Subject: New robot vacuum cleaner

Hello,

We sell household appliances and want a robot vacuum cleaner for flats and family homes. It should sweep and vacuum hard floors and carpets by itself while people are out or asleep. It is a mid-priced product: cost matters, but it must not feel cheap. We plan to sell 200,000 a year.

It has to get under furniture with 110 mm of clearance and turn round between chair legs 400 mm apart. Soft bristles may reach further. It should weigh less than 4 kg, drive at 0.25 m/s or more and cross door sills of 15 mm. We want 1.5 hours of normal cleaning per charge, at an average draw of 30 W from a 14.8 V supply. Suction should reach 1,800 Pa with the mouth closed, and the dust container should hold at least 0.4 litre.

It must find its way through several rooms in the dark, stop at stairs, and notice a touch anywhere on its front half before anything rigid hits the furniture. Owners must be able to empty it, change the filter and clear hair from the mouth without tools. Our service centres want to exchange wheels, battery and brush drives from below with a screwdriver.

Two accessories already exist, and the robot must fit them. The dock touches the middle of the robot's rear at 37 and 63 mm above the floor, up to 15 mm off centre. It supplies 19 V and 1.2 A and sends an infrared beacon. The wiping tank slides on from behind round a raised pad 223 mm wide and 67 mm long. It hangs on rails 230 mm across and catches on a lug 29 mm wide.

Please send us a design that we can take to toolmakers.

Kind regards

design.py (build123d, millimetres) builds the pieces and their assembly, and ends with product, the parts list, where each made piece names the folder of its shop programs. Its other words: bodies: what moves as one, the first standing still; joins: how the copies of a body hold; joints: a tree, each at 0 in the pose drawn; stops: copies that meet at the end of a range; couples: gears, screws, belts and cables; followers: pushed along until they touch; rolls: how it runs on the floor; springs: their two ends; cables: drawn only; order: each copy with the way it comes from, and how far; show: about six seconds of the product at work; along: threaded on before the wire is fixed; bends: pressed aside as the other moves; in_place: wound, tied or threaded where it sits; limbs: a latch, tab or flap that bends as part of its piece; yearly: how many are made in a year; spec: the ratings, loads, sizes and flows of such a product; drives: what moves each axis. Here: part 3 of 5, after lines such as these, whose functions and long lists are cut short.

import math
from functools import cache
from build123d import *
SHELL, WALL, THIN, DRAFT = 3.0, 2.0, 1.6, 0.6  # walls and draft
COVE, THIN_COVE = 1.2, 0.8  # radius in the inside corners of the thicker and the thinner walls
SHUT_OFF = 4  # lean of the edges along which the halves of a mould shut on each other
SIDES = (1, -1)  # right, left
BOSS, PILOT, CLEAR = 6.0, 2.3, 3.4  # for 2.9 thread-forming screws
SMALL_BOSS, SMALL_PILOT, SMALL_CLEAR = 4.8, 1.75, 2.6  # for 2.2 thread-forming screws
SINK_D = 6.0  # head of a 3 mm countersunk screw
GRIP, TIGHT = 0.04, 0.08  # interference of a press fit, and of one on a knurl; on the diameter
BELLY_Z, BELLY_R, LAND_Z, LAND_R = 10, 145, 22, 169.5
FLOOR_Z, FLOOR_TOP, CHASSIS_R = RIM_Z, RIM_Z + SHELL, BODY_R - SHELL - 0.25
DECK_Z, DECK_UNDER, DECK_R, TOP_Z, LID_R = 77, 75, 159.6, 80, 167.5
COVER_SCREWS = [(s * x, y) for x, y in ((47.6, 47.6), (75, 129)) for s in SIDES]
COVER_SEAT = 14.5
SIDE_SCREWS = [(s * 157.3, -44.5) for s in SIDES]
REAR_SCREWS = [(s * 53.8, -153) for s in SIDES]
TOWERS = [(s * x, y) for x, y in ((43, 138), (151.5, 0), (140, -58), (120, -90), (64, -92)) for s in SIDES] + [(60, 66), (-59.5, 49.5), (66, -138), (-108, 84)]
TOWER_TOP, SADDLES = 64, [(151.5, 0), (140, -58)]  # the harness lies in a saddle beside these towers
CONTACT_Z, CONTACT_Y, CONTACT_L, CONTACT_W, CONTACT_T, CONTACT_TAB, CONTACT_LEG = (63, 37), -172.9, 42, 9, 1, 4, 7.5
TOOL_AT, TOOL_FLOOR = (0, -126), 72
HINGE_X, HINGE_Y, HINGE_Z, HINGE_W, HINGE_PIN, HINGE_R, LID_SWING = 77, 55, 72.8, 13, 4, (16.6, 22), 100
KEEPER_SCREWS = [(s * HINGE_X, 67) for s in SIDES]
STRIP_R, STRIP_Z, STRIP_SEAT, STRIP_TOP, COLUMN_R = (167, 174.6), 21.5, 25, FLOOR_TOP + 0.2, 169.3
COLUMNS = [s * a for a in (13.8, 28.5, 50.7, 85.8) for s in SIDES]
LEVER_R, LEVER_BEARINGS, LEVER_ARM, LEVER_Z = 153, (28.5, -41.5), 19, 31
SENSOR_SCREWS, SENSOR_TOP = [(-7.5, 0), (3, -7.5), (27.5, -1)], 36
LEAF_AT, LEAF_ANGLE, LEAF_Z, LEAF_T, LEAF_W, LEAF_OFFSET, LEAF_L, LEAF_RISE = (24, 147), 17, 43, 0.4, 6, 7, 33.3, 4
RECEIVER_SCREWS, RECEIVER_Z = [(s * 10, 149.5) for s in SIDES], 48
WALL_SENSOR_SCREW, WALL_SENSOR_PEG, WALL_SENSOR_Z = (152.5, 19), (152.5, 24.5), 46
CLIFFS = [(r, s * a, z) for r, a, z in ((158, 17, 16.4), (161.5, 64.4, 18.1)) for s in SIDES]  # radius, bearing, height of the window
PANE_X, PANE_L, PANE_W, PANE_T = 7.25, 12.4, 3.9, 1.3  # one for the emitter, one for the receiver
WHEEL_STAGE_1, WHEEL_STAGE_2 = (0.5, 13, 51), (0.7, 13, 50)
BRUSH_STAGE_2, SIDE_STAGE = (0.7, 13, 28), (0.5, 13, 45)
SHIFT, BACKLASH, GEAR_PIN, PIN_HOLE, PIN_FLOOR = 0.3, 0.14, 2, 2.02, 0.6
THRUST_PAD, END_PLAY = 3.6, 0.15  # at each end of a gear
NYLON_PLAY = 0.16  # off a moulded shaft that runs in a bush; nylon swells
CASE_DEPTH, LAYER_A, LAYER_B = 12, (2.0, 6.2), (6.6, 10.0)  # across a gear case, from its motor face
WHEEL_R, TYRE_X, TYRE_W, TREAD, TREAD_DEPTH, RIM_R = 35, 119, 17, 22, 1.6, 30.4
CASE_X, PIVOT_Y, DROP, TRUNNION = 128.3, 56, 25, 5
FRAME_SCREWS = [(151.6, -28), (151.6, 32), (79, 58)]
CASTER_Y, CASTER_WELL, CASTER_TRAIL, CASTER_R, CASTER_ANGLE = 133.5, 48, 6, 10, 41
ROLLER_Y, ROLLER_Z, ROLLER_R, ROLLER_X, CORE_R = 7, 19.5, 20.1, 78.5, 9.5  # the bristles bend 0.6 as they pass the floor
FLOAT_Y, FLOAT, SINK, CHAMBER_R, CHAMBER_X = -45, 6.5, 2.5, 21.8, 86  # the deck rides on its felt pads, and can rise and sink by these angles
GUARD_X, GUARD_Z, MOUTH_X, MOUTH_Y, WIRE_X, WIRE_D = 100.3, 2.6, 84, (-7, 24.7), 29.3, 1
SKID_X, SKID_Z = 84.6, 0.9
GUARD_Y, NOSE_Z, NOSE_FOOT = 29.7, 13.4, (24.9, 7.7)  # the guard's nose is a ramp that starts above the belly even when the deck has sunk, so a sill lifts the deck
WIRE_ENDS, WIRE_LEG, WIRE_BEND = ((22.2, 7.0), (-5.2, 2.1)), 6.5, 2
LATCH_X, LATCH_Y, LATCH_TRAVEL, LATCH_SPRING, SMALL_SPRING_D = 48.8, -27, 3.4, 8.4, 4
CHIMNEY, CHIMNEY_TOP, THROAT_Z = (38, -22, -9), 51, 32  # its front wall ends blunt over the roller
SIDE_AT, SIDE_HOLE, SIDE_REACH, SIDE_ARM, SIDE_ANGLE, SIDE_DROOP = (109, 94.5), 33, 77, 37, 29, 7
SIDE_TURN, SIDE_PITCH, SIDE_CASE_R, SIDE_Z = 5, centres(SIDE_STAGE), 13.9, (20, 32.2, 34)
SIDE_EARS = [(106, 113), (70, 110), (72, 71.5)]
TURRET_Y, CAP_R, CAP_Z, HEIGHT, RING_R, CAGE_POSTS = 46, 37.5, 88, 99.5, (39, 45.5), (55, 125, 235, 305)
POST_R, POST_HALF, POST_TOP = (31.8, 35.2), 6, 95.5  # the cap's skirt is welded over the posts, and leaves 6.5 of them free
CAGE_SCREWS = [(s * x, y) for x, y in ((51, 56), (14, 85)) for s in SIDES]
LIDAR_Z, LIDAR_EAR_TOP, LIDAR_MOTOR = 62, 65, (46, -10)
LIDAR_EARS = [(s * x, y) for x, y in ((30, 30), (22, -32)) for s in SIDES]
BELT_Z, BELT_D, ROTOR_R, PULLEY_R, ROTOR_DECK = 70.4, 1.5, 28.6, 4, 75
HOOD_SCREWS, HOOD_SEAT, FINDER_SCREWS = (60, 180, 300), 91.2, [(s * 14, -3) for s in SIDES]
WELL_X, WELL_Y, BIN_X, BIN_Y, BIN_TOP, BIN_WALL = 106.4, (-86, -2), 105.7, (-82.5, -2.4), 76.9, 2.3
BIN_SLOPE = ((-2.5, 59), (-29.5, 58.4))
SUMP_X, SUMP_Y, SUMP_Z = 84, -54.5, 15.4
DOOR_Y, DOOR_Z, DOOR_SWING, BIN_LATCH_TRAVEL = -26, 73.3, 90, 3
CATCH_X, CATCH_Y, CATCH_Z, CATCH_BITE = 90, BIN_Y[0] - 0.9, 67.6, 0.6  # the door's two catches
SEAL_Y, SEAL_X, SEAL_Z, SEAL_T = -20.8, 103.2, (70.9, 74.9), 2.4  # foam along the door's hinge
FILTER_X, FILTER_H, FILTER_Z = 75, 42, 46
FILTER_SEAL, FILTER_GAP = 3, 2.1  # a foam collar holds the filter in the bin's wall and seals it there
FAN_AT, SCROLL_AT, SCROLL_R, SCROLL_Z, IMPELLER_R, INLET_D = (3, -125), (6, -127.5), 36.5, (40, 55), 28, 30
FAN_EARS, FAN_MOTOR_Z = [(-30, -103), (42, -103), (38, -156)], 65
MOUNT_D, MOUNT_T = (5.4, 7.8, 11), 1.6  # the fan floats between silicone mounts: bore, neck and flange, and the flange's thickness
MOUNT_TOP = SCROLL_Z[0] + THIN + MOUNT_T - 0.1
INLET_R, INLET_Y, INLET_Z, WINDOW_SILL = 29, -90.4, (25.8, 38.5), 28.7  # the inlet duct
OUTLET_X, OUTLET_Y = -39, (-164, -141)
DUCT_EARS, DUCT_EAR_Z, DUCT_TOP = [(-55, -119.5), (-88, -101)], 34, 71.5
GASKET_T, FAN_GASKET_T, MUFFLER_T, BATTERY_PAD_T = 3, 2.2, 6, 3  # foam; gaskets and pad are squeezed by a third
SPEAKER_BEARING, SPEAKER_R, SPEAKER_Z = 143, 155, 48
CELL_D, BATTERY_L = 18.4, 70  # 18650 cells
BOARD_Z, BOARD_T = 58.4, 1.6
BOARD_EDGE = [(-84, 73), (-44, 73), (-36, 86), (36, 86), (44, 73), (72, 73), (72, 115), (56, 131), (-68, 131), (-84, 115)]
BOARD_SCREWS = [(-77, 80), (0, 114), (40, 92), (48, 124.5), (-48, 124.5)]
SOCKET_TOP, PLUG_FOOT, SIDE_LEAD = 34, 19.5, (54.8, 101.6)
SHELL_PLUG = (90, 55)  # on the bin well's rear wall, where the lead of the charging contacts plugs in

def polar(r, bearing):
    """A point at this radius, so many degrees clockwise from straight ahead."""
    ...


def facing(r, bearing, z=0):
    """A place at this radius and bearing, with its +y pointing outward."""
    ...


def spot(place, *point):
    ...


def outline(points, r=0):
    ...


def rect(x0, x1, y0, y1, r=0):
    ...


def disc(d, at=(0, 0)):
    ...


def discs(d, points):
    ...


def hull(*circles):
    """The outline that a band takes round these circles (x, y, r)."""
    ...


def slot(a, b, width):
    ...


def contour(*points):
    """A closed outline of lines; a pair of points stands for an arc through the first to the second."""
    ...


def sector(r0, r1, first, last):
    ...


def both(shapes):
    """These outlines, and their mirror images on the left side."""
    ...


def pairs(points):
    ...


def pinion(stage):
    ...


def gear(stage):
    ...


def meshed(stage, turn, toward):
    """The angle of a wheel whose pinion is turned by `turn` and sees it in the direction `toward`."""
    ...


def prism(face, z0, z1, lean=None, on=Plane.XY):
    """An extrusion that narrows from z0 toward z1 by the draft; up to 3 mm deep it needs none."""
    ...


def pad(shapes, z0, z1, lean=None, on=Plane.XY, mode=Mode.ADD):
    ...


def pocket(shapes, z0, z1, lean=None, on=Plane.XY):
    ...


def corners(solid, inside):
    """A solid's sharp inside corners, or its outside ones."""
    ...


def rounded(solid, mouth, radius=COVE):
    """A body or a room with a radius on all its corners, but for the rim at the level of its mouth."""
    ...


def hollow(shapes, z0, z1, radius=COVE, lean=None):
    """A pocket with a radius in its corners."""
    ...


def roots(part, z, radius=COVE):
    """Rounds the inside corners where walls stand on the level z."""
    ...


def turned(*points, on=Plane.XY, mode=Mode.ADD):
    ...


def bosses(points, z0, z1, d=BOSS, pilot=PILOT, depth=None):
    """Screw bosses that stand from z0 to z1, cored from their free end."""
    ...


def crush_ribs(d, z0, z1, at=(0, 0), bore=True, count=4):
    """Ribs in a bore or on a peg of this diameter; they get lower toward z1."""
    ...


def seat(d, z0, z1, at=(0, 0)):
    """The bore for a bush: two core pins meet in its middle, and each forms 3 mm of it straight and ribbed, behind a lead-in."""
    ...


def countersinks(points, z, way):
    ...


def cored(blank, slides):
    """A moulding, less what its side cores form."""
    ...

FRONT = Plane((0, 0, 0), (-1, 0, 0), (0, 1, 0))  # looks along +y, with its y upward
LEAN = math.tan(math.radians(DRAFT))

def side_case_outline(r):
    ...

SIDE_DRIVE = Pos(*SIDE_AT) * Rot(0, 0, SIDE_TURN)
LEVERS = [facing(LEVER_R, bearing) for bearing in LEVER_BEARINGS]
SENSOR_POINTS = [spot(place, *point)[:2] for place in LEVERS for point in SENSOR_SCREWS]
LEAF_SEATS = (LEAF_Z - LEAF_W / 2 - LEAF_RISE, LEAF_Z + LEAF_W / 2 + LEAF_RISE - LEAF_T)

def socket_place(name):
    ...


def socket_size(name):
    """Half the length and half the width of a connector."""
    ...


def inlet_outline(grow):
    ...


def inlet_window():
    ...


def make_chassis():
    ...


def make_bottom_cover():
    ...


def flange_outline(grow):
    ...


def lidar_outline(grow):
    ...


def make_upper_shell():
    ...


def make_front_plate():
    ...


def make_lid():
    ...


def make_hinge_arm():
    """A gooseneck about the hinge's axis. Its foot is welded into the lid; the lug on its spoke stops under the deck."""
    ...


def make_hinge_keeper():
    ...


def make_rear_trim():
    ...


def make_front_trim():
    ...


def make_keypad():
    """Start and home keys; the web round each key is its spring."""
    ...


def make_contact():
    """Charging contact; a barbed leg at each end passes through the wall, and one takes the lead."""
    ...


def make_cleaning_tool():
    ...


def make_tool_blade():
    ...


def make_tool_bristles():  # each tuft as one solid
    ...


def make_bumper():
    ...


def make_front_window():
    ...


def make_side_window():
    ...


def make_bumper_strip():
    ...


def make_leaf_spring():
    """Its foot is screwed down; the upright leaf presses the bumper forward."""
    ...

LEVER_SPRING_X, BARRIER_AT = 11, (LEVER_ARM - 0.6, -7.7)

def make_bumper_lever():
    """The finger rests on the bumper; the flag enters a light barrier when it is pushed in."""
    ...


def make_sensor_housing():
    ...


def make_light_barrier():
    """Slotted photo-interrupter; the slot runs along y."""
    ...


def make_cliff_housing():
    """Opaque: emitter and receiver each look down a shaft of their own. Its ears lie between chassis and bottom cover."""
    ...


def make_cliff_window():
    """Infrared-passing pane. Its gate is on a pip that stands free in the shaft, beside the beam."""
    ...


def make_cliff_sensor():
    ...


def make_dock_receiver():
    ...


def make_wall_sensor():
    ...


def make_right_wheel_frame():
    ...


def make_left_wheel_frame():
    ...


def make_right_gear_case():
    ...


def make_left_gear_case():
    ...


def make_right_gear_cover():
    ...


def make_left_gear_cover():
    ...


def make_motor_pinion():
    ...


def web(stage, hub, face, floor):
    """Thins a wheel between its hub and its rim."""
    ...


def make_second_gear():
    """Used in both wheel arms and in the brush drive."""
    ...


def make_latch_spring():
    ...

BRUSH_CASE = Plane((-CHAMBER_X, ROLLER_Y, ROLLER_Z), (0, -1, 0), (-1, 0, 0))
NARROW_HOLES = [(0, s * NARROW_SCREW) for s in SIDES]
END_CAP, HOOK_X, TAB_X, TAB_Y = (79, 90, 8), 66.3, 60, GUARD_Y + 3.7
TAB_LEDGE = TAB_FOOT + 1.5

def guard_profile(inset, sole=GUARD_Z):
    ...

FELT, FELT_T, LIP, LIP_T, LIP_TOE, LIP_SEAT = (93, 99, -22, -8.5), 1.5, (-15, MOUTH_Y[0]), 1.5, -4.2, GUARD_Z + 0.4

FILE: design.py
def make_brush_guard():
    def tray(inset):
        return prism(guard_profile(inset), -110, 110, 0, Plane.YZ) & prism(rect(-GUARD_X + inset, GUARD_X - inset, -50, 50), ROLLER_Z, 0)
    within = prism(guard_profile(0).translate((0, 0.8, 0)), -99.5, 99.5, 0, Plane.YZ) & prism(rect(-110, 110, -32, GUARD_Y - 0.9), 0, ROLLER_Z, 0)
    with BuildPart() as part:
        add(tray(0))
        add([prism(guard_profile(0, SKID_Z), -110, 110, 0, Plane.YZ) & prism(face, ROLLER_Z, 0) for face in both(rect(SKID_X, GUARD_X, -50, 50))])
        # rooms on both sides of the roller chamber's wall, stop for the end cap and roofs of the latch pockets
        wall = rect(-CHAMBER_X + 0.2, CHAMBER_X - 0.2, -22, 30) - rect(-MOUTH_X - 0.05, MOUTH_X + 0.05, -20.2, 30)
        add([rounded(room, ROLLER_Z, THIN_COVE) for room in (tray(THIN) - prism(wall.face(), 0, ROLLER_Z)).solids()], mode=Mode.SUBTRACT)
        add(prism(rect(END_CAP[1] + 0.1, END_CAP[1] + 2, ROLLER_Y - 6, ROLLER_Y + 6), 0, 17) & within)
        add([prism(face, 0, 10.6) & within for face in both(rect(38.7, 61.7, -33, -20.6))])
        pocket(slot((ROLLER_Y, ROLLER_Z), (ROLLER_Y, 30), 17), -CHAMBER_X - 1, -80, 0, Plane.YZ)
        pocket(rect(80, 88, ROLLER_Y - END_CAP[2] - 0.3, ROLLER_Y + END_CAP[2] + 0.3), ROLLER_Z, ROLLER_Z - END_CAP[2] - 0.1)
        hollow(both(rect(LATCH_X - LATCH_SPRING - 0.07, 60, -36, -22)), 0, 9, THIN_COVE)
        pocket(both(rect(LATCH_X - LATCH_SPRING + 0.6, 53, LATCH_Y - 2.6, LATCH_Y + 2.6)), 9, 10.6)
        # mouth, lugs for the wires, catch ribs
        pocket(rect(-MOUTH_X, MOUTH_X, *MOUTH_Y), 0, 12)
        (front_y, front_z), (rear_y, rear_z) = WIRE_ENDS
        add([prism(face, front_z + WIRE_BEND, 14) & within for face in both(rect(WIRE_X - 2.2, WIRE_X + 2.2, front_y - 1.8, GUARD_Y - 1))])
        pad(both(rect(WIRE_X - 2.2, WIRE_X + 2.2, -9.5, rear_y + 1.8)), rear_z + WIRE_BEND, 9.3)
        for y, z in WIRE_ENDS:
            pocket(discs(WIRE_D + 0.05, pairs([(WIRE_X, y)])), z + WIRE_BEND, 14, 0)
        pad(both(rect(TAB_X - 3.6, TAB_X + 3.6, GUARD_Y - 0.5, GUARD_Y + 0.95)), ROLLER_Z, TAB_LEDGE + 0.1)
        # underside: seats of the lip and the felt pads, recesses and grooves in the skids
        pocket(rect(-MOUTH_X + 0.3, MOUTH_X - 0.3, LIP[0] - 0.1, LIP[1] + 1), GUARD_Z, LIP_SEAT)
        pocket(both(rect(FELT[0] - 0.1, FELT[1] + 0.1, FELT[2] - 0.1, FELT[3] + 0.1)), SKID_Z, FELT_T)
        pocket(both(rect(86, 91.4, -25, -5)), SKID_Z, GUARD_Z)
        under_nose = prism(guard_profile(0).translate((0, 0.6, 0)), -30, 30, 0, Plane.YZ)
        add([prism(face, 7, NOSE_Z) - under_nose for face in both(rect(22.4, 24.6, 25.6, 27.2))], mode=Mode.SUBTRACT)
        groove = outline([(27, 8.7), (-3, SKID_Z + 0.75), (-3, 0), (27, 0)])
        for x in (91.8, -92.8):
            pocket(groove, x, x + 1, 0, Plane.YZ)
    return part.part


def make_guard_latch():
    """Seen from behind: bolt above the pocket's roof, finger tab and retaining lip below it."""
    shape = outline([(0, 3.4), (4, 3.4), (4, 7.4), (8, 7.4), (8, 8.9), (4, 8.9), (4, 10.7), (17.2, 10.7), (17.2, 11.7), (14.6, 13.7), (0, 13.7)])
    with BuildPart() as part:
        for way in SIDES:
            pad(shape, 0, way * 2.4)
        pad(rect(-2, 1, 5.3, 7.3), -1, 1)
    return part.part


def make_guard_wire():
    (front_y, front_z), (rear_y, rear_z) = WIRE_ENDS
    with BuildPart() as part:
        with BuildLine() as path:
            FilletPolyline((0, front_y, front_z + WIRE_LEG), (0, front_y, front_z), (0, rear_y, rear_z), (0, rear_y, rear_z + WIRE_LEG), radius=WIRE_BEND)
        with BuildSketch(Plane((0, front_y, front_z + WIRE_LEG))):
            Circle(WIRE_D / 2)
        sweep(path=path.wire())
    return part.part


def sheet(face, thickness):
    with BuildPart() as part:
        pad(face, 0, thickness, 0)
    return part.part


def lip_section():
    """The back is bonded under the guard; the toe wipes the floor, and its ramp leads the dirt up into the mouth."""
    top = LIP_SEAT
    return [(LIP[0], top - LIP_T), (LIP[1] - 1.2, top - LIP_T), (LIP_TOE - 1.6, 0), (LIP_TOE, 0), (LIP_TOE, 0.4), (LIP[1], top), (LIP[0], top)]


def make_guard_lip():
    with BuildPart() as part:
        pad(outline(lip_section()), 0.5 - MOUTH_X, MOUTH_X - 0.5, 0, Plane.YZ)
    return part.part


def felt_outline():
    return rect(-(FELT[1] - FELT[0]) / 2, (FELT[1] - FELT[0]) / 2, *FELT[2:], 0.6)


def make_felt_pad():
    return sheet(felt_outline(), FELT_T)


def above_slope(lift):
    """All that lies above the bin's sloping underside, raised by lift."""
    (y0, z0), (y1, z1) = BIN_SLOPE
    at = lambda y: z0 + lift + (y - y0) * (z1 - z0) / (y1 - y0)
    return prism(outline([(10, at(10)), (-40, at(-40)), (-40, 90), (10, 90)]), -120, 120, 0, Plane.YZ)


BOOT_FOLDS = ((37.5, 0), (41, 0), (43.5, 3), (46, 0.3), (48.5, 3), (51, 0.3), (53.5, 3), (56, 0.3), (61.2, 3.9))  # height and bulge
BOOT_WALL, BOOT_SQUEEZE = 1, 1.8  # it stays on the bin when the deck sinks


def boot_solid(inset):
    x, y0, y1 = CHIMNEY
    levels = [(z, bulge + BOOT_WALL - 0.19 - inset) for z, bulge in BOOT_FOLDS]
    sections = [rect(-x - out, x + out, y0 - out, y1 + out, 3 + out).translate((0, 0, z)).outer_wire() for z, out in levels]
    return Solid.make_loft(sections, ruled=True) - above_slope(BOOT_SQUEEZE)


def make_suction_boot():
    """A bellows round the chimney; its flared lip seals on the bin, and it folds as the deck rises."""
    with BuildPart() as part:
        add(boot_solid(0))
        add(boot_solid(BOOT_WALL), mode=Mode.SUBTRACT)
    return part.part


# Side brush. The drive's pieces lie about the brush's axis, with the motor toward -x
SIDE_PINS = [(-SIDE_PITCH, 0), (-2 * SIDE_PITCH, 0)]
SIDE_MOTOR = (-3 * SIDE_PITCH, 0)
SIDE_LAYERS, SIDE_FACE, SIDE_PIN_Z = (22, 25.4, 28.8), 3, 21
STEADY_Z, STEADY_L = SIDE_LAYERS[0] + SIDE_FACE + END_PLAY, 6  # a pin in the lid steadies the output gear from above
SIDE_FLATS = disc(5.6) & rect(-2.2, 2.2, -4, 4)


def make_side_case():
    floor, seam, _ = SIDE_Z
    ears = [spot(SIDE_DRIVE.inverse(), *point)[:2] for point in SIDE_EARS]
    with BuildPart() as part:
        pad(side_case_outline(SIDE_CASE_R), FLOOR_Z, seam)
        pad(side_case_outline(SIDE_CASE_R), FLOOR_Z, floor, 1)
        pad(disc(SIDE_HOLE - 1.5), FLOOR_Z, 14, 1)
        pad([slot(point, (point[0], math.copysign(12, point[1])), 8) for point in ears], FLOOR_Z - WALL, FLOOR_Z)
        hollow(side_case_outline(SIDE_CASE_R - 1.5), seam, floor + THIN, THIN_COVE, 0.9)
        pad(disc(4.4, SIDE_PINS[1]), floor + THIN, SIDE_LAYERS[1] - 0.15)
        pad(disc(4.4, SIDE_PINS[0]), floor + THIN, SIDE_LAYERS[0] - 0.15)
        # hair guard round the hub, and the boss for the bush
        pocket(disc(27.4), 14, floor, 1)
        pad(disc(11.6), floor, 13.6, 1)
        roots(part, floor, THIN_COVE)
        seat(8, 13.6, floor + THIN)
        pocket(disc(PIN_HOLE, SIDE_PINS[0]), SIDE_LAYERS[0], SIDE_PIN_Z)
        pocket(disc(PIN_HOLE + 0.08, SIDE_PINS[1]), SIDE_LAYERS[1], SIDE_PIN_Z)
        pocket(discs(CLEAR, ears), FLOOR_Z - WALL, FLOOR_Z)
    return part.part


def make_side_case_lid():
    _, seam, top = SIDE_Z
    with BuildPart() as part:
        pad(side_case_outline(SIDE_CASE_R - 0.1), seam, top)
        pad((side_case_outline(SIDE_CASE_R - 1.6) - side_case_outline(SIDE_CASE_R - 2.6)) - rect(SIDE_MOTOR[0] - 5, -4, -20, 20), seam, seam - 1)
        pad(disc(4.4, SIDE_PINS[0]), seam, SIDE_LAYERS[1] + SIDE_FACE + 0.15)
        pad(disc(4.4), seam, STEADY_Z)
        pocket(disc(GEAR_PIN - GRIP / 2), STEADY_Z, STEADY_Z + STEADY_L / 2)
        pocket([disc(6.6, SIDE_MOTOR), *discs(2.3, [(SIDE_MOTOR[0], y) for _, y in NARROW_HOLES])], seam, top)
        pocket(disc(PIN_HOLE + 0.09, SIDE_PINS[0]), SIDE_LAYERS[1] + SIDE_FACE, SIDE_PIN_Z + CASE_DEPTH + 0.15)
        pocket(disc(PIN_HOLE, SIDE_PINS[1]), seam, SIDE_PIN_Z + CASE_DEPTH + 0.15)
    return part.part


def make_side_gear(play=0.1):
    step = SIDE_LAYERS[1] - SIDE_LAYERS[0]
    with BuildPart() as part:
        pad(pinion(SIDE_STAGE), 0, step, 0)
        pad(gear(SIDE_STAGE), step, step + SIDE_FACE, 0)
        web(SIDE_STAGE, 5.6, step + SIDE_FACE, step + 1.8)
        pocket(disc(GEAR_PIN + play), 0, step + SIDE_FACE, 0)
    return part.part


def make_first_side_gear():
    """The same teeth in nylon, which swells."""
    return make_side_gear(0.12)


SIDE_TURNS = [meshed(SIDE_STAGE, 0, 0)]
SIDE_TURNS += [meshed(SIDE_STAGE, SIDE_TURNS[0], 0)]
SIDE_TURNS += [meshed(SIDE_STAGE, SIDE_TURNS[1], 0)]
HUB_SEAT = 8.5


def make_side_output_gear():
    z = SIDE_LAYERS[0]
    with BuildPart() as part:
        pad(Rot(0, 0, SIDE_TURNS[2] + SIDE_TURN - SIDE_ANGLE) * gear(SIDE_STAGE), z, z + SIDE_FACE, 0)
        pad(disc(9.6), z, z - 0.25)
        pad(disc(6 - NYLON_PLAY), z, 14.4, 0)
        pad(SIDE_FLATS, 14.4, HUB_SEAT, 1)
        web(SIDE_STAGE, 7.6, z + SIDE_FACE, z + 1.8)
        pocket(disc(GEAR_PIN + 0.12), z + SIDE_FACE, z)
        pocket(disc(1.4), z, 18)  # the step keeps the pin from dropping
        pocket(disc(SMALL_PILOT), HUB_SEAT, 15)
    return part.part


SIDE_ARMS = [Rot(0, 0, 120 * k) for k in range(3)]
ARM_AXIS = Pos(12, 0, 6.9) * Rot(0, 90 + SIDE_DROOP, 0)  # its z runs out along an arm
ARM_LENGTH, TUFT_HOLE, TUFT_DEPTH = SIDE_ARM - 12, 2.5, 6

def side_brush_blank():
    under, over = ([spot(ARM_AXIS, half, 0, along)[::2] for along in ends] for half, ends in ((2.3, (0, ARM_LENGTH)), (-2.3, (ARM_LENGTH, 6))))
    arm = prism(outline([(4.5, 4.6), *under, *over, (14, 11), (4.5, 11)]), -4, 4, 0, Plane.XZ) & prism(rect(4, 45, -2.9, 2.9), 11, 0, 1.5)
    with BuildPart() as part:
        turned((0, 4.5), (5, 4.5), ((10.6, 6.4), (13, 11)), (12.95, 13.2), (0, 13.2))
        add([place * arm for place in SIDE_ARMS])
        turned((5, 13.2), (5.1, 7), ((9.2, 8.2), (11, 11.4)), (11.05, 13.2), mode=Mode.SUBTRACT)
        pocket(SIDE_FLATS, 14.4, HUB_SEAT, 1)
        pocket(disc(SMALL_CLEAR), HUB_SEAT, HUB_SEAT - THIN)
        pocket(disc(5), 4.5, HUB_SEAT - THIN)
    return part.part


def make_side_brush():
    with BuildPart() as part:
        add(side_brush_blank())
        for place in SIDE_ARMS:
            pocket(disc(TUFT_HOLE), ARM_LENGTH - TUFT_DEPTH, ARM_LENGTH + 3, 0, Plane(place * ARM_AXIS))
    return part.part


def make_side_tuft():  # each tuft as one solid
    """A bundle of bristles as it lies on the floor; free, it follows its arm and ends 2 mm lower."""
    root = Plane(ARM_AXIS).offset(ARM_LENGTH + 0.1)
    with BuildPart() as part:
        with BuildSketch(root):
            Ellipse(1.6, 1.6)
        with BuildSketch(Plane((SIDE_REACH, 0, 0.9), root.x_dir, root.z_dir)):
            Ellipse(0.9, 3.8)
        loft()
        pad(disc(TUFT_HOLE - 0.05), ARM_LENGTH - TUFT_DEPTH, ARM_LENGTH + 1, 0, Plane(ARM_AXIS))
    return part.part


# Laser turret; its pieces lie about the rotor's axis
def make_turret_cage():
    with BuildPart() as part:
        pad(flange_outline(0).translate((0, -TURRET_Y, 0)), DECK_UNDER, DECK_Z)
        pad(disc(70.6), DECK_Z, 81.5)
        roots(part, DECK_Z, THIN_COVE)
        pocket(disc(2 * POST_R[0] - 0.1), DECK_UNDER, 81.5)
        pad([sector(*POST_R, bearing - POST_HALF, bearing + POST_HALF) for bearing in CAGE_POSTS], 81.5, POST_TOP)
        tips = part.edges().filter_by(GeomType.CIRCLE).group_by(Axis.Z)[-1]
        fillet(tips.group_by(SortBy.RADIUS)[-1], COVE + 0.1)  # they clear the radius in the cap
        countersinks([(x, y - TURRET_Y) for x, y in CAGE_SCREWS], DECK_Z, -1)
        pocket(discs(4, pairs([(47, -20)])), DECK_Z, DECK_Z - 0.2)
    return part.part


def make_turret_cap():
    bore = lambda z: POST_R[1] + 0.02 - (z - 81.5) * LEAN
    with BuildPart() as part:
        turned((bore(CAP_Z + 0.5), CAP_Z + 0.5), (bore(CAP_Z) + 0.5, CAP_Z), (CAP_R, CAP_Z), (CAP_R - 0.2, 96), ((36.8, 97.3), (35.4, 98)), ((18, 99.1), (2, HEIGHT)), (0, HEIGHT), (0, HEIGHT - WALL), (2, HEIGHT - WALL), ((16, 97.2), (30.5, 96.3)), (31.5, POST_TOP), (bore(POST_TOP), POST_TOP))
        roots(part, POST_TOP)
    return part.part


LIDAR_MOTOR_AT = Pos(*LIDAR_MOTOR, LIDAR_Z)
BEARING_Z, SPEED_BARRIER, COIL_LEAD = 68, (-23, 0), (0, -17.2)


def make_lidar_base():
    top = LIDAR_Z + WALL
    with BuildPart() as part:
        pad(lidar_outline(0), LIDAR_Z, top, 1.5)
        pad(discs(7.4, LIDAR_EARS), top, LIDAR_EAR_TOP)
        pad(disc(68) - disc(64.6), top, 68.3, 1.5)
        pad(disc(19.6), top, BEARING_Z, 1)
        turned((0, BEARING_Z), ((17 + GRIP) / 2, BEARING_Z), ((17 + GRIP) / 2, BEARING_Z + 2.9), (8.1, BEARING_Z + 4.8), (0, BEARING_Z + 4.8))
        crush_ribs(17 + GRIP, BEARING_Z, BEARING_Z + 2.8, bore=False, count=6)
        pocket(disc(13.2), LIDAR_Z, BEARING_Z + 5, 1)
        holes = [(LIDAR_MOTOR[0], LIDAR_MOTOR[1] + y) for _, y in NARROW_HOLES]
        pocket([disc(6.6, LIDAR_MOTOR), *discs(2.3, holes), *discs(CLEAR, LIDAR_EARS), *discs(2.4, [SPEED_BARRIER, COIL_LEAD])], LIDAR_Z, LIDAR_EAR_TOP)
    return part.part


def make_lidar_rotor():
    under = ROTOR_DECK - THIN
    with BuildPart() as part:
        # deck and belt rim; the hood's edge is the rim's upper flange
        turned((11.9, ROTOR_DECK), (ROTOR_R - 0.09, ROTOR_DECK), (ROTOR_R, 69.5), (ROTOR_R + 1.4, 69.4), (ROTOR_R + 1.4, 68.4), (ROTOR_R - 1.5, 68.4), (ROTOR_R - 1.6, under),
               (14.8, under), (14.7, BEARING_Z), (13.3, BEARING_Z), ((26 - GRIP) / 2, BEARING_Z + 2.1), ((26 - GRIP) / 2, BEARING_Z + 5), (12, BEARING_Z + 5))
        roots(part, under, THIN_COVE)
        crush_ribs(26 - GRIP, BEARING_Z + 5, BEARING_Z + 2.2, count=6)
        pad([sector(22.4, 23.6, 30 * k, 30 * k + (15 if k else 7)) for k in range(12)], under, 66.5, 1)  # teeth that the light barrier counts; the narrow one marks zero
        bosses([polar(24.5, bearing) for bearing in HOOD_SCREWS], ROTOR_DECK, HOOD_SEAT - THIN, SMALL_BOSS, SMALL_PILOT, 10)
        bosses(FINDER_SCREWS, ROTOR_DECK, 80.6, SMALL_BOSS, SMALL_PILOT, 6)
        pocket(disc(2.4, COIL_LEAD), ROTOR_DECK, under)
    return part.part


LENSES = [(s * 9, 85) for s in SIDES]


def lidar_hood_blank():
    points = [polar(24.5, bearing) for bearing in HOOD_SCREWS]
    with BuildPart() as part:
        turned((ROTOR_R + 0.2, 71.6), (30.5, 71.6), (30.2, 92), (29.2, 93.2), (0, 93.2), (0, 91.6), (ROTOR_R - 0.1, 91.6))
        roots(part, 91.6, THIN_COVE)
        pad([slot(polar(24.5, bearing), polar(25.6, bearing), 7.6) for bearing in HOOD_SCREWS], 91.6, HOOD_SEAT - THIN)
        pocket(discs(4.8, points), 93.2, HOOD_SEAT)
        pocket(discs(SMALL_CLEAR, points), HOOD_SEAT, HOOD_SEAT - THIN)
    return part.part


def lidar_hood_slides():
    return [([prism(face, 24, 33, 0, FRONT) for face in discs(8, LENSES)], "+Y")]


def make_lidar_hood():
    return cored(lidar_hood_blank(), lidar_hood_slides())


def make_range_finder():
    """Laser diode and line camera at a fixed angle, on their board."""
    with BuildPart() as part:
        pad(rect(-18, 18, -12, 12, 2), 80.6, 81.8)
        pad(rect(-13, 13, 4, 14), 80.6, 89.5, 0)
        pad(discs(7, LENSES), 14, 23.5, 0, FRONT)
        pocket(discs(SMALL_CLEAR, FINDER_SCREWS), 80.6, 81.8)
    return part.part


def lidar_pulley_blank():
    with BuildPart() as part:
        turned((0, -2.6), (5.4, -2.6), (5.4, -1.7), (PULLEY_R, -0.6), (PULLEY_R, 0.6), (5.4, 1.5), (5.4, 2.3), (0, 2.3))
    return part.part


def lidar_pulley_slides():
    return [([prism(disc(2 - TIGHT), -2.6, 5, 0)], "+Z")]


def make_lidar_pulley():
    return cored(lidar_pulley_blank(), lidar_pulley_slides())


def make_lidar_belt():
    path = hull((0, 0, ROTOR_R + BELT_D / 2 - 0.02), (*LIDAR_MOTOR, PULLEY_R + BELT_D / 2 - 0.01)).outer_wire()
    with BuildPart() as part:
        with BuildSketch(Plane(path @ 0, z_dir=path % 0)):
            Circle(BELT_D / 2)
        sweep(path=path)
    return part.part


def make_power_coil():
    return sheet(disc(38) - disc(29.5), 2)


def make_lidar_board():
    """Drives the power coil, and receives the rotor's data through the hollow hub."""
    with BuildPart() as part:
        pad(rect(-26, 20, -20, 20, 2), 0, -1.2)
        pad(disc(5), 0, 6, 0)
        pad([rect(6, 18, 14, 19.5), rect(14.5, 19.5, -14, -6)], -1.2, -5, 0)
    return part.part


# Bin
def tub(inset):
    """The bin's outside, or the room in it."""
    ((y0, z0), (y1, z1)), radius = BIN_SLOPE, max(4 - inset, 2.5)
    side = outline([(5, z0 + (5 - y0) * (z0 - z1) / (y0 - y1) + 1.01 * inset), (y1 - 0.95 * inset, z1 + 0.97 * inset), (-31.2 - inset, FLOOR_TOP + inset), (-90, FLOOR_TOP + inset), (-90, 80), (5, 80)])
    body = prism(rect(-BIN_X + inset, BIN_X - inset, BIN_Y[0] + inset, BIN_Y[1] - inset, radius), DECK_UNDER, FLOOR_TOP) & prism(side, -120, 120, 0, Plane.YZ)
    sump = prism(rect(-SUMP_X + 0.7 + inset, SUMP_X - 0.7 - inset, BIN_Y[0] + inset, SUMP_Y - 0.7 - inset, radius), DECK_UNDER, SUMP_Z + 0.4 + inset)
    return rounded(body + sump, DECK_UNDER)


FILTER = Pos(0, BIN_Y[0] + (DECK_UNDER - FILTER_Z) * LEAN, FILTER_Z) * Rot(90 + DRAFT, 0, 0)  # its z points rearward, out of the bin's wall
LATCH_Z, LATCH_BOX, BOX_FLOOR = (70.8, 74.8), (9.3, -19), 70  # the latch lies in a box of its own, shut off from the suction


def bin_blank():
    with BuildPart() as part:
        add(tub(0))
        add(tub(BIN_WALL), mode=Mode.SUBTRACT)
        # box and rails of the latch; the inlet is one slot, which passes under the box
        x, y = LATCH_BOX
        add(prism(rect(-x - THIN, x + THIN, y - THIN, -3), DECK_UNDER, 45, -SHUT_OFF) & tub(0.8))
        room = prism(rect(-x, x, y, BIN_Y[1] - BIN_WALL - 0.01), DECK_UNDER, 45) & tub(BIN_WALL)
        add(room - prism(rect(-20, 20, -30, -8.6), 45, BOX_FLOOR), mode=Mode.SUBTRACT)
        add([prism(face, 45, LATCH_Z[0] - 0.15) & tub(0.8) for face in both(rect(4.6, 6.8, -17.5, -3))])
        pocket(rect(-CHIMNEY[0], CHIMNEY[0], -23.5, -10.5, 2), 55, BOX_FLOOR - 1.8)
        pocket(rect(-4.5, 4.5, -6.3, 0), DECK_UNDER, LATCH_Z[0] - 0.15, SHUT_OFF)
        # ribs that press the filter's gasket onto the well, beads for the door's catches
        pad(both(rect(59, 61, BIN_Y[1] - 1.5, WELL_Y[1] - 0.05)), DECK_UNDER, 64, 1.8)
        pad(both(rect(59, 61, SUMP_Y - 2.5, SUMP_Y - 0.05 - (DECK_UNDER - FLOOR_TOP) * LEAN)), FLOOR_TOP, SUMP_Z + 2, 2)
        bead = outline([(BIN_Y[0] + 1, DECK_UNDER), (CATCH_Y + 0.1, DECK_UNDER), (CATCH_Y + 0.2, CATCH_Z + 0.9), (BIN_Y[0] + 1, CATCH_Z - 1.5)])
        add([prism(bead, -110, 110, 0, Plane.YZ) & prism(face, DECK_UNDER, 60) for face in both(rect(CATCH_X - 3.5, CATCH_X + 3.5, -90, -80))])
        pocket(rect(-22, 22, -86, -78.8), DECK_UNDER, 72.25, SHUT_OFF)
        pocket(slot((DOOR_Y, DOOR_Z), (DOOR_Y, 80), 3.3), -BIN_X + 0.8, BIN_X - 0.8, 0, Plane.YZ)
    return part.part


def filter_outline(grow):
    return rect(-FILTER_X - grow, FILTER_X + grow, -FILTER_H / 2 - grow, FILTER_H / 2 + grow, max(2 + grow, 0.6))


def bin_slides():
    return [([prism(filter_outline(FILTER_GAP), -2.9, 3, 0).moved(FILTER)], "-Y")]


def make_bin():
    return cored(bin_blank(), bin_slides())


def make_bin_top():
    with BuildPart() as part:
        shape = rect(-BIN_X, BIN_X, -40, BIN_Y[1], 4) & (rect(-110, 110, DOOR_Y + BIN_TOP - DOOR_Z + 0.35, 0) + both(rect(SEAL_X + 0.3, 110, DOOR_Y - 1.9, 0)))
        pad(shape, DECK_UNDER, BIN_TOP)
        pad(both(rect(LATCH_BOX[0] + THIN + 0.5, SEAL_X, SEAL_Y, SEAL_Y + THIN)), DECK_UNDER, SEAL_Z[0])  # backs the hinge's seal
        pad(both(rect(20, 100, -6.2, -4.85)), DECK_UNDER, DECK_UNDER - 3)
        fillet([edge for edge in corners(part.part, True) if edge.length > 10 and SEAL_Y + 1 < edge.center().Y < -6], THIN_COVE)  # on the sides that nothing lies against
        pocket(both(rect(20, 53.5, -18, -6.5, 1)) + both(rect(65, 100, -18, -6.5, 1)), BIN_TOP, BIN_TOP - 0.5)
        pocket(rect(-17.5, 17.5, -19, -4.4, 1), BIN_TOP, BIN_TOP - 0.6)
        pocket(rect(-8.7, 8.7, -12 - BIN_LATCH_TRAVEL, -6, 1), BIN_TOP, DECK_UNDER)
    return part.part


def hinge_seal_outline():
    return rect(-SEAL_X, SEAL_X, *SEAL_Z)


def make_hinge_seal():
    return sheet(hinge_seal_outline(), SEAL_T)


def make_bin_latch():
    with BuildPart() as part:
        pad(rect(-9, 9, -15.6, -4.9, 1) + rect(-4, 4, -6, 0.4, 0.6) - rect(-2.3, 2.3, -17, LATCH_BOX[1] + LATCH_SPRING), LATCH_Z[1], LATCH_Z[0])
        pad(rect(-8.5, 8.5, -12, -6, 1), LATCH_Z[1], BIN_TOP - 0.1)
        pocket(rect(-7, 7, -10.6, -7.2, 1), BIN_TOP, BIN_TOP - 1.3)  # for the finger
        pocket(rect(-3.6, 3.6, -9, -6), LATCH_Z[0], LATCH_Z[1] - 0.6)
        pocket(outline([(0.6, 73.4), (-2, LATCH_Z[0] - 0.1), (0.6, LATCH_Z[0] - 0.1)]), -5, 5, 0, Plane.YZ)  # lead-in
    return part.part


def make_bin_door():
    with BuildPart() as part:
        pad(rect(-BIN_X, BIN_X, WELL_Y[0] + 0.5, 0, 4) & (rect(-110, 110, -90, DOOR_Y - 3.9) + rect(-SEAL_X, SEAL_X, -90, DOOR_Y)), DECK_UNDER, BIN_TOP)
        inner, outer = DECK_UNDER - DOOR_Z, BIN_TOP - DOOR_Z  # it rounds off about the hinge, and there rubs on the seal
        pad(Pos(DOOR_Y, DOOR_Z) * (sector(inner, outer, 0, 90) + rect(inner, outer, -1.4, 0)), -SEAL_X, SEAL_X, 0, Plane.YZ)
        pad(both(rect(101.7, 103.1, -77, -36)) + both(rect(24, 100, -79.9, -78.5)), DECK_UNDER, DECK_UNDER - 1.6)  # sealing lip
        pad(rect(-21.6, 21.6, WELL_Y[0] + 0.5, -72), DECK_UNDER, 72.4)
        pocket(rect(-20, 20, -95, -73.5, 5), BIN_TOP, 73.9)  # finger well
        for side in SIDES:
            pad(contour((DOOR_Y - 2, DECK_UNDER), (DOOR_Y - 2, DOOR_Z), ((DOOR_Y, DOOR_Z - 2), (DOOR_Y + 2, DOOR_Z)), (DOOR_Y + 2, DECK_UNDER)), side * (SEAL_X - 3), side * SEAL_X, 0, Plane.YZ)
            pad(disc(3, (DOOR_Y, DOOR_Z)), side * 102, side * (BIN_X - 1), 0, Plane.YZ)
        # catches, each under a window
        tip = CATCH_Y + CATCH_BITE + 0.2
        catch = outline([(CATCH_Y, DECK_UNDER), (CATCH_Y - 1.3, DECK_UNDER), (CATCH_Y - 1.2, CATCH_Z - 1.8), (CATCH_Y - 0.2, CATCH_Z - 1.8), (tip, CATCH_Z - 0.2), (CATCH_Y, CATCH_Z + 0.9)])
        pocket(both(rect(CATCH_X - 2.9, CATCH_X + 2.9, CATCH_Y, tip + 0.4)), BIN_TOP, DECK_UNDER)
        add([prism(catch, -110, 110, 0, Plane.YZ) & prism(face, DECK_UNDER, 60) for face in both(rect(CATCH_X - 2.5, CATCH_X + 2.5, -90, -80))])
    return part.part


def make_filter_frame():
    with BuildPart() as part:
        pad(filter_outline(3.4), 0, 1.4)
        pad(filter_outline(0), 0, -2.4)
        pad(filter_outline(0), -2.4, -11)
        roots(part, 0, THIN_COVE)
        # a pull tab at each end stands off the bin's wall, for a fingernail
        pad(both(rect(FILTER_X + 3, FILTER_X + 5.4, -8, 8)), 0, 1.4)
        pad(both(rect(FILTER_X + 3.7, FILTER_X + 13, -8, 8)), 1.4, 2.8)
        pocket(filter_outline(-1.4), 1.4, -11)
    return part.part


def make_filter():
    pleats, depth = 36, (-10.5, -3)
    step = (FILTER_X - 1.56) / pleats
    fold = [(k * step, depth[k % 2]) for k in range(-pleats, pleats + 1)]
    with BuildPart() as part:
        pad(outline(fold + [(x, z + 1.6) for x, z in fold[::-1]]), -FILTER_H / 2 + 1.55, FILTER_H / 2 - 1.55, 0, Plane.XZ)
        pad(filter_outline(-1.53), -11, 0, 0, mode=Mode.INTERSECT)
    return part.part


def gasket_outline():
    return filter_outline(3.4) - filter_outline(-0.4)


def filter_seal_outline():
    return filter_outline(FILTER_SEAL) - filter_outline(0)


def make_filter_seal():
    return sheet(filter_seal_outline(), SEAL_T)


def make_filter_gasket():
    return sheet(gasket_outline(), GASKET_T)


# Fan and ducts
def inlet_duct_blank():
    foot, top = INLET_Z
    with BuildPart() as part:
        pad(inlet_outline(0), top, foot)
        pad(rect(FAN_AT[0] - INLET_R - 2.2, FAN_AT[0] + INLET_R + 2.2, INLET_Y - 1.8, INLET_Y), top, foot)
        pad([slot(FAN_AT, ear, MOUNT_D[2]) for ear in FAN_EARS], top - THIN, top)
        pad(discs(MOUNT_D[0], FAN_EARS), top, MOUNT_TOP)  # the screws clamp these posts, not the mounts
        pocket(disc(INLET_D + 2, FAN_AT), top, top - 2.8)
        pocket(discs(CLEAR - 0.2, FAN_EARS), top - THIN, MOUNT_TOP)
    return part.part


def inlet_duct_slides():
    (x, y), half = FAN_AT, INLET_R - THIN
    plan = hull((x, y, half - 0.4), *((x + side * (half - 1), INLET_Y + 3, 1) for side in SIDES))
    room = (prism(rect(-50, 50, INLET_Z[0] + 1.4, INLET_Z[1] - THIN), INLET_Y + 1, y - INLET_R, 0.5, FRONT) & prism(plan, 20, 45, 0)).solid()
    return [([room.fillet(THIN_COVE, [edge for edge in corners(room, False) if edge.center().Y < INLET_Y])], "+Y")]


def make_inlet_duct():
    """A flat box from the window in the bin well to the fan's eye, with a gasket at each."""
    return cored(inlet_duct_blank(), inlet_duct_slides())


def duct_gasket_outline():
    return rect(-FAN_AT[0] - INLET_R - 2.2, -FAN_AT[0] + INLET_R + 2.2, INLET_Z[0], INLET_Z[1] + 1.3) - inlet_window()


def make_duct_gasket():
    return sheet(duct_gasket_outline(), FAN_GASKET_T)


def fan_gasket_outline():
    return disc(INLET_D + 14) - disc(INLET_D + 2)


def make_fan_gasket():
    return sheet(fan_gasket_outline(), FAN_GASKET_T)


def scroll_outline(inset, end):
    return disc(2 * (SCROLL_R - inset), SCROLL_AT) + rect(end, SCROLL_AT[0], OUTLET_Y[0] + inset, OUTLET_Y[1] - inset)


def make_fan_scroll():
    floor, top = SCROLL_Z
    with BuildPart() as part:
        pad(scroll_outline(-0.16, OUTLET_X), floor, top)
        pad([slot(SCROLL_AT, ear, MOUNT_D[2] + 1.4) for ear in FAN_EARS], floor, floor + THIN)
        hollow(scroll_outline(THIN, OUTLET_X - 5), top, floor + THIN, THIN_COVE)
        pocket(disc(INLET_D, FAN_AT), floor, floor + THIN)
        pocket(discs(MOUNT_D[1], FAN_EARS), floor, floor + THIN)
    return part.part


def make_fan_mount():
    """One lies on each side of an ear of the scroll, with its neck in the ear's hole."""
    bore, neck, flange = (d / 2 for d in MOUNT_D)
    with BuildPart() as part:
        turned((bore, -MOUNT_T), (flange, -MOUNT_T), (flange, 0), (neck, 0), (neck, THIN / 2), (bore, THIN / 2))
    return part.part


IMPELLER_NOSE = 44.2
FAN_MOTOR_SCREWS = [spot(Pos(*FAN_AT), *polar(18.5, bearing))[:2] for bearing in (30, 150, 270)]


def make_fan_cover():
    top = SCROLL_Z[1]
    with BuildPart() as part:
        pad(scroll_outline(0, OUTLET_X), top, top + THIN)
        pad((scroll_outline(THIN + 0.1, OUTLET_X - 5) - scroll_outline(THIN + 1.2, OUTLET_X - 9)) & rect(-20, 60, -200, 0), top, top - 1)
        pad(disc(33.4, FAN_AT), top + THIN, FAN_MOTOR_Z)
        roots(part, top + THIN, THIN_COVE)
        pad([Pos(*FAN_AT) * facing(0, 30 * k + 15) * rect(-0.6, 0.6, 16, 30) for k in range(12)], top + THIN, top + THIN + 1.6)
        bosses(FAN_MOTOR_SCREWS, top + THIN, FAN_MOTOR_Z, SMALL_BOSS + 0.4, SMALL_PILOT)
        pocket(disc(30.2, FAN_AT), top, FAN_MOTOR_Z)
    return part.part


def make_impeller():
    """Nine blades, curved backward for clockwise running seen from above. It is balanced on its motor to G 6.3, before the scroll is welded on."""
    top = SCROLL_Z[1] - 1.2
    blade = contour(polar(13, 0), (polar(20, -27), polar(IMPELLER_R - 0.2, -46)), polar(IMPELLER_R - 0.2, -49.8), (polar(20, -32), polar(13, -6.5)))
    with BuildPart() as part:
        pad(disc(2 * IMPELLER_R), top, top - THIN)
        pad([Rot(0, 0, 40 * k) * blade for k in range(9)], top - THIN, SCROLL_Z[0] + THIN + 0.8)
        turned((0, top), (6, top - 1), (3.2, top - 4.5), (3, top - 8), (2, IMPELLER_NOSE), (0, IMPELLER_NOSE))
        pocket(disc(2.97), top, top - 8, 0)
    return part.part


def make_fan_stator():
    """Brushless outrunner: mounting plate with the driver board, and the stator under it."""
    points = [(x - FAN_AT[0], y - FAN_AT[1]) for x, y in FAN_MOTOR_SCREWS]
    with BuildPart() as part:
        pad(hull((0, 0, 17), *((x, y, 3.5) for x, y in points)), FAN_MOTOR_Z, FAN_MOTOR_Z + 1.6)
        pad(rect(8, 14, -4.5, 4.5), FAN_MOTOR_Z + 1.6, FAN_MOTOR_Z + 4.4)
        pad(disc(23), FAN_MOTOR_Z, 57.2, 0)
        pocket(disc(3.06), 57, FAN_MOTOR_Z, 0)
        pocket(discs(SMALL_CLEAR, points), FAN_MOTOR_Z, FAN_MOTOR_Z + 1.6)
    return part.part


def make_fan_rotor():
    with BuildPart() as part:
        turned((0, SCROLL_Z[1] - 9.2), (1.5, SCROLL_Z[1] - 9.2), (1.5, 55.6), (14, 55.6), (14, 64.2), (11.9, 64.2), (11.9, 57), (1.5, 57), (1.5, 64.8), (0, 64.8))
    return part.part


DUCT_T = 1.8
DUCT_WALL = [(OUTLET_X + DUCT_T, -136), (-100, -101), (-135, -107.5)]
MUFFLER = Pos(*DUCT_WALL[1]) * Rot(0, 0, math.degrees(math.atan2(DUCT_WALL[0][1] - DUCT_WALL[1][1], DUCT_WALL[0][0] - DUCT_WALL[1][0]))) * Pos(35, -DUCT_T - 22 * LEAN, 48) * Rot(90 + DRAFT, 0, 0)


def duct_body(inset):
    """The exhaust duct's outside, or the room in it. Its last wall leans, because the mould parts along that wall's end."""
    (x, y), knee, end = DUCT_WALL
    along = Pos(*knee) * Rot(0, 0, math.degrees(math.atan2(knee[1] - end[1], knee[0] - end[0])))
    plan = outline([(x, -190), (x, y), knee, (knee[0] - 45, knee[1] + 45 * (knee[1] - y) / (x - knee[0])), (-190, -100), (-190, -190)])
    plan = Face(plan.outer_wire().offset_2d(-inset, Kind.INTERSECTION)) if inset else plan
    return prism(plan, FLOOR_TOP, DUCT_TOP - inset) & prism(along * rect(-150, 150, -150, -inset), FLOOR_TOP, DUCT_TOP, 3.2)


def make_exhaust_duct():
    """Open below and outward: the chassis floor and the shell's grille close it."""
    with BuildPart() as part:
        add(duct_body(0))
        for x, y in DUCT_EARS:
            pad(slot((x, y), (x - 3, y - 5.4), 8), DUCT_EAR_Z, DUCT_EAR_Z + WALL)
            ear = Pos(x, y) * Rot(0, 0, -29)
            add(prism(ear * rect(-4.9, 4.9, -9, 0), FLOOR_TOP, DUCT_EAR_Z, SHUT_OFF) & prism(ear * rect(-9, 9, -8, -4.6), DUCT_EAR_Z, FLOOR_TOP))
        add(rounded(duct_body(DUCT_T), FLOOR_TOP, THIN_COVE), mode=Mode.SUBTRACT)
        pad(disc(2 * CHASSIS_R - 0.4), FLOOR_TOP, DUCT_TOP, 1, mode=Mode.INTERSECT)
        # the scroll's outlet comes in under the side wall, whose ends lean
        lintel = SCROLL_Z[1] + THIN + 0.3
        pocket(rect(OUTLET_X - 4, OUTLET_X + 5, -180, OUTLET_Y[1] + 2.3), FLOOR_TOP, lintel, 3.2)
        pocket(rect(OUTLET_X - 4, OUTLET_X + 5, -180, OUTLET_Y[0] - 1), lintel, DUCT_TOP - DUCT_T, SHUT_OFF)
        pocket(discs(CLEAR, DUCT_EARS), DUCT_EAR_Z, DUCT_EAR_Z + WALL)
    return part.part


def muffler_outline():
    return rect(-28, 28, -19, 19, 2)


def make_muffler():
    return sheet(muffler_outline(), MUFFLER_T)


# Electrics
def make_main_board():
    with BuildPart() as part:
        pad(outline(BOARD_EDGE, 2), 0, BOARD_T)
        pocket(discs(3.2, BOARD_SCREWS), 0, BOARD_T)
    return part.part


def make_battery():
    """Four 18650 cells in series, shrink-wrapped, with the protection board at one end."""
    with BuildPart() as part:
        pad(discs(CELL_D + 0.5, [(y * CELL_D / 2, 18.65 + z * CELL_D / 2) for y in SIDES for z in SIDES]), -BATTERY_L / 2, BATTERY_L / 2, 0, Plane.YZ)
        pad(rect(-14, 14, 4.65, 32.65, 3), -BATTERY_L / 2 - 4, BATTERY_L / 2, 0, Plane.YZ)
    return part.part


def battery_pad_outline():
    return rect(-30, 30, -15, 15, 2)


def make_battery_pad():
    return sheet(battery_pad_outline(), BATTERY_PAD_T)


def panel_socket(name):
    """Receptacle of a wire-to-wire connector; its shoulders lie on the chassis floor, and a latch at each end catches below."""
    half, side = socket_size(name)
    latch = outline([(half - 1, SOCKET_TOP), (half + 1.3, SOCKET_TOP), (half + 1.3, FLOOR_Z), (half + 1.9, FLOOR_Z), (half + 1.3, FLOOR_Z - 1.4), (half + 0.7, FLOOR_Z - 1.4),
                     (half + 0.7, SOCKET_TOP - 1.5), (half - 1, SOCKET_TOP - 1.5)])
    with BuildPart() as part:
        pad(rect(-side, side, -half, half), FLOOR_Z - 1.4, SOCKET_TOP, 0)
        pad(rect(-side - 1, side + 1, 0.5 - half, half - 0.5), FLOOR_TOP, FLOOR_TOP + 1.2)
        pad(both(latch), -1.6, 1.6, 0, Plane.YZ)
        pocket(rect(0.8 - side, side - 0.8, 0.8 - half, half - 0.8), FLOOR_Z - 1.4, FLOOR_TOP + 2, 0)
    return part.part


def module_plug(name):
    half, side = socket_size(name)
    with BuildPart() as part:
        pad(rect(-side, side, -half, half), PLUG_FOOT, FLOOR_Z - 1.4, 0)
        pad(rect(0.79 - side, side - 0.79, 0.79 - half, half - 0.79), FLOOR_Z - 1.4, FLOOR_TOP + 1.8, 0)
    return part.part


def make_charging_socket():
    """Free receptacle of a two-pole connector, on an adhesive foot; its mouth is at x = 0."""
    with BuildPart() as part:
        pad(rect(0, 11, -3.7, 3.7), 0, 5.6, 0)
        pocket(rect(-2.9, 2.9, 0.8, 4.8), 0, 6, 0, Plane.YZ)
    return part.part


def make_charging_plug():
    with BuildPart() as part:
        pad(rect(-4, 0, -3.7, 3.7), 0.4, 5.2, 0)
        pad(rect(-2.91, 2.91, 0.79, 4.81), 0, 5.8, 0, Plane.YZ)
    return part.part


def make_speaker():
    with BuildPart() as part:
        turned((0, 0), (7, 0), (7, 3), (14, 5), (14, 7), (12.5, 7), (5, 5.4), (0, 6))
    return part.part


def make_antenna():
    return sheet(rect(-14, 14, -5, 5), 0.4)


# Standard parts
def screw(d, length, head_d, head_h, point):
    """Pan head with a cross recess; z = 0 is the face that bears."""
    with BuildPart() as part:
        turned((0, -length), (d / 2 - 0.4 * point if point else d * 0.38, -length), (d / 2, -length + (point or 0.12 * d)), (d / 2, 0), (head_d / 2, 0), (head_d / 2, head_h * 0.55), (head_d * 0.33, head_h), (0, head_h))
        cross_recess(d, head_h)
    return part.part


def cross_recess(d, top):
    add([Rot(0, 0, angle) * prism(outline([(-0.5 * d, top), (0.5 * d, top), (0.12 * d, top - 0.45 * d), (-0.12 * d, top - 0.45 * d)]), -0.11 * d, 0.11 * d, 0, Plane.XZ) for angle in (0, 90)], mode=Mode.SUBTRACT)


def countersunk_screw():
    with BuildPart() as part:
        turned((0, -10), (0.1, -10), (1.5, -6.4), (1.5, -1.5), (SINK_D / 2, 0), (0, 0))
        cross_recess(3, 0)
    return part.part


def dowel(d, length):
    with BuildPart() as part:
        turned((0, 0), (0.4 * d, 0), (d / 2, 0.1 * d), (d / 2, length - 0.1 * d), (0.4 * d, length), (0, length))
    return part.part


def ring(bore, outside, width):
    return sheet(disc(outside) - disc(bore), width)


# Places
HOME, FLIP = Rot(0, 0, 180), Rot(180, 0, 0)
ARM = {s: Plane((s * CASE_X, PIVOT_Y, WHEEL_R), (0, 1, 0), (1, 0, 0)).location for s in SIDES}  # for pieces that are left- or right-handed
OUT = {1: ARM[1], -1: ARM[-1] * FLIP}  # for pieces that both sides share
GEAR_1_TURN = meshed(WHEEL_STAGE_1, 0, 180)
GEAR_2_TURN = meshed(WHEEL_STAGE_2, GEAR_1_TURN, 180)
OUTPUT_TURN = meshed(WHEEL_STAGE_2, GEAR_2_TURN, 180)
CASTER = Pos(0, CASTER_Y) * Rot(0, 0, CASTER_ANGLE)
CASTER_AXLE = CASTER * Pos(0, -CASTER_TRAIL, CASTER_R) * Rot(0, 90, 0)
BRUSH, ROLLER = BRUSH_CASE.location, Pos(0, ROLLER_Y, ROLLER_Z) * Rot(90, 0, 0)
ALONG_X, ALONG_Y = Plane.YZ.location, Rot(-90, 0, 0)
SIDE_BRUSH = Pos(*SIDE_AT) * Rot(0, 0, SIDE_ANGLE)
SIDE_MOTOR_AT = SIDE_DRIVE * Pos(*SIDE_MOTOR, SIDE_Z[2]) * FLIP
TURRET = Pos(0, TURRET_Y)
TOOL = Pos(*TOOL_AT, TOOL_FLOOR)
SPEAKER = facing(SPEAKER_R - (SPEAKER_Z - FLOOR_TOP) * LEAN, SPEAKER_BEARING, SPEAKER_Z) * Rot(-90 + DRAFT, 0, 0)
CHARGING = Pos(SHELL_PLUG[0], WELL_Y[0] - SHELL + (SHELL_PLUG[1] - FLOOR_TOP) * LEAN, SHELL_PLUG[1]) * Rot(90 - DRAFT, 0, 0)
ANTENNA = Pos(WELL_X + SHELL - 34 * LEAN, -66, 60) * Rot(0, -DRAFT, 0) * ALONG_X


def above(points, z):
    """Screws driven from above."""
    return [Pos(x, y, z) for x, y in points]


def below(points, z):
    return [Pos(x, y, z) * FLIP for x, y in points]


if __name__ == "__main__":
    screw_29, screw_29_long, screw_22 = screw(2.9, 9.5, 5.5, 2.4, 2.32), screw(2.9, 13, 5.5, 2.4, 2.32), screw(2.2, 6.5, 4.2, 1.83, 1.76)
    screw_22_long, screw_m25, screw_m2, screw_flat = screw(2.2, 9.5, 4.2, 1.83, 1.76), screw(2.5, 4, 5, 2.1, 0), screw(2, 4, 4, 1.6, 0), countersunk_screw()
    gear_pin, second_gear, motor_pinion, washer = dowel(GEAR_PIN, CASE_DEPTH), make_second_gear(), make_motor_pinion(), ring(3.2, 9, 0.8)
    latch_spring, light_barrier, leaf_spring, guard_latch = make_latch_spring(), make_light_barrier(), make_leaf_spring(), make_guard_latch()

    def copies(piece, places):
        return [place * piece for place in places]

    def in_arms(piece, place=Location()):
        return [OUT[s] * place * piece for s in SIDES]

    def connectors(half, *names):
        return copies(half(names[0]), [socket_place(name) for name in names])

    assembly = Compound(children=[
        Location() * make_chassis(),  # Chassis-1
        Location() * make_bottom_cover(),  # Bottom cover-1
        Location() * make_upper_shell(),  # Upper shell-1
        Location() * make_front_plate(),  # Front plate-1
        Location() * make_rear_trim(),  # Rear trim-1
        Location() * make_keypad(),  # Keypad-1
        *copies(make_contact(), [Pos(0, CONTACT_Y - CONTACT_T, z) * ALONG_Y for z in CONTACT_Z]),  # Charging contact
        *copies(screw_29, below(TOWERS, TOWER_TOP - WALL)),  # Shell screw
        *copies(screw_29, below(COVER_SCREWS, COVER_SEAT) + below(SIDE_SCREWS, LAND_Z)),  # Cover screw
        *copies(screw_flat, below(REAR_SCREWS, LAND_Z)),  # Rear cover screw
        Location() * make_lid(),  # Lid-1
        *copies(make_hinge_arm(), [Pos(s * HINGE_X, HINGE_Y, HINGE_Z) * ALONG_X for s in SIDES]),  # Hinge arm
        *copies(make_hinge_keeper(), above(KEEPER_SCREWS, DECK_Z)),  # Hinge keeper

        *copies(screw_flat, above(KEEPER_SCREWS, DECK_Z)),  # Keeper screw
        TOOL * make_cleaning_tool(),  # Cleaning tool-1
        TOOL * make_tool_blade(),  # Tool blade-1
        TOOL * make_tool_bristles(),  # Tool bristles-1
        Location() * make_bumper(),  # Bumper-1
        Location() * make_front_trim(),  # Front trim-1
        Location() * make_bumper_strip(),  # Bumper strip-1
        Location() * make_front_window(),  # Front window-1
        Location() * make_side_window(),  # Side window-1
        *copies(screw_22_long, below([polar(COLUMN_R, bearing) for bearing in COLUMNS], STRIP_SEAT)),  # Bumper screw
        Pos(*LEAF_AT, LEAF_SEATS[0]) * Rot(0, 0, LEAF_ANGLE) * leaf_spring,  # Leaf spring-1
        Pos(-LEAF_AT[0], LEAF_AT[1], LEAF_SEATS[1] + LEAF_T) * Rot(0, 0, -LEAF_ANGLE) * Rot(0, 180, 0) * leaf_spring,  # Leaf spring-2
        *copies(screw_29, [Pos(s * LEAF_AT[0], LEAF_AT[1], z + LEAF_T) for s, z in zip(SIDES, LEAF_SEATS)]),  # Leaf screw
        *copies(make_bumper_lever(), [place * Pos(0, 0, LEVER_Z) for place in LEVERS]),  # Bumper lever
        *copies(make_sensor_housing(), LEVERS),  # Bumper sensor housing
        *copies(light_barrier, [place * Pos(*BARRIER_AT, SENSOR_TOP) * FLIP for place in LEVERS]),  # Bumper light barrier
        *copies(latch_spring, [place * Pos(LEVER_SPRING_X, -1.5 - LATCH_SPRING, LEVER_Z) * ALONG_Y for place in LEVERS]),  # Latch spring
        *copies(screw_22, above(SENSOR_POINTS, SENSOR_TOP + THIN)),  # Sensor screw
        *copies(make_cliff_housing(), [facing(*cliff) for cliff in CLIFFS]),  # Cliff housing
        *copies(make_cliff_window(), [facing(*cliff) * Pos(s * PANE_X, 0) for cliff in CLIFFS for s in SIDES]),  # Cliff window
        *copies(make_cliff_sensor(), [facing(*cliff) for cliff in CLIFFS]),  # Cliff sensor
        Location() * make_dock_receiver(),  # Dock receiver-1
        Location() * make_wall_sensor(),  # Wall sensor-1
        *copies(screw_22, above(RECEIVER_SCREWS, RECEIVER_Z + THIN) + above([WALL_SENSOR_SCREW], WALL_SENSOR_Z + THIN)),  # Receiver screw
        Location() * make_right_wheel_frame(),  # Right wheel frame-1
        Location() * make_left_wheel_frame(),  # Left wheel frame-1
        *copies(screw_29, below(pairs(FRAME_SCREWS), FLOOR_Z - WALL)),  # Wheel frame screw
        ARM[1] * make_right_gear_case(),  # Right gear case-1
        ARM[-1] * make_left_gear_case(),  # Left gear case-1
        ARM[1] * make_right_gear_cover(),  # Right gear cover-1
        ARM[-1] * make_left_gear_cover(),  # Left gear cover-1
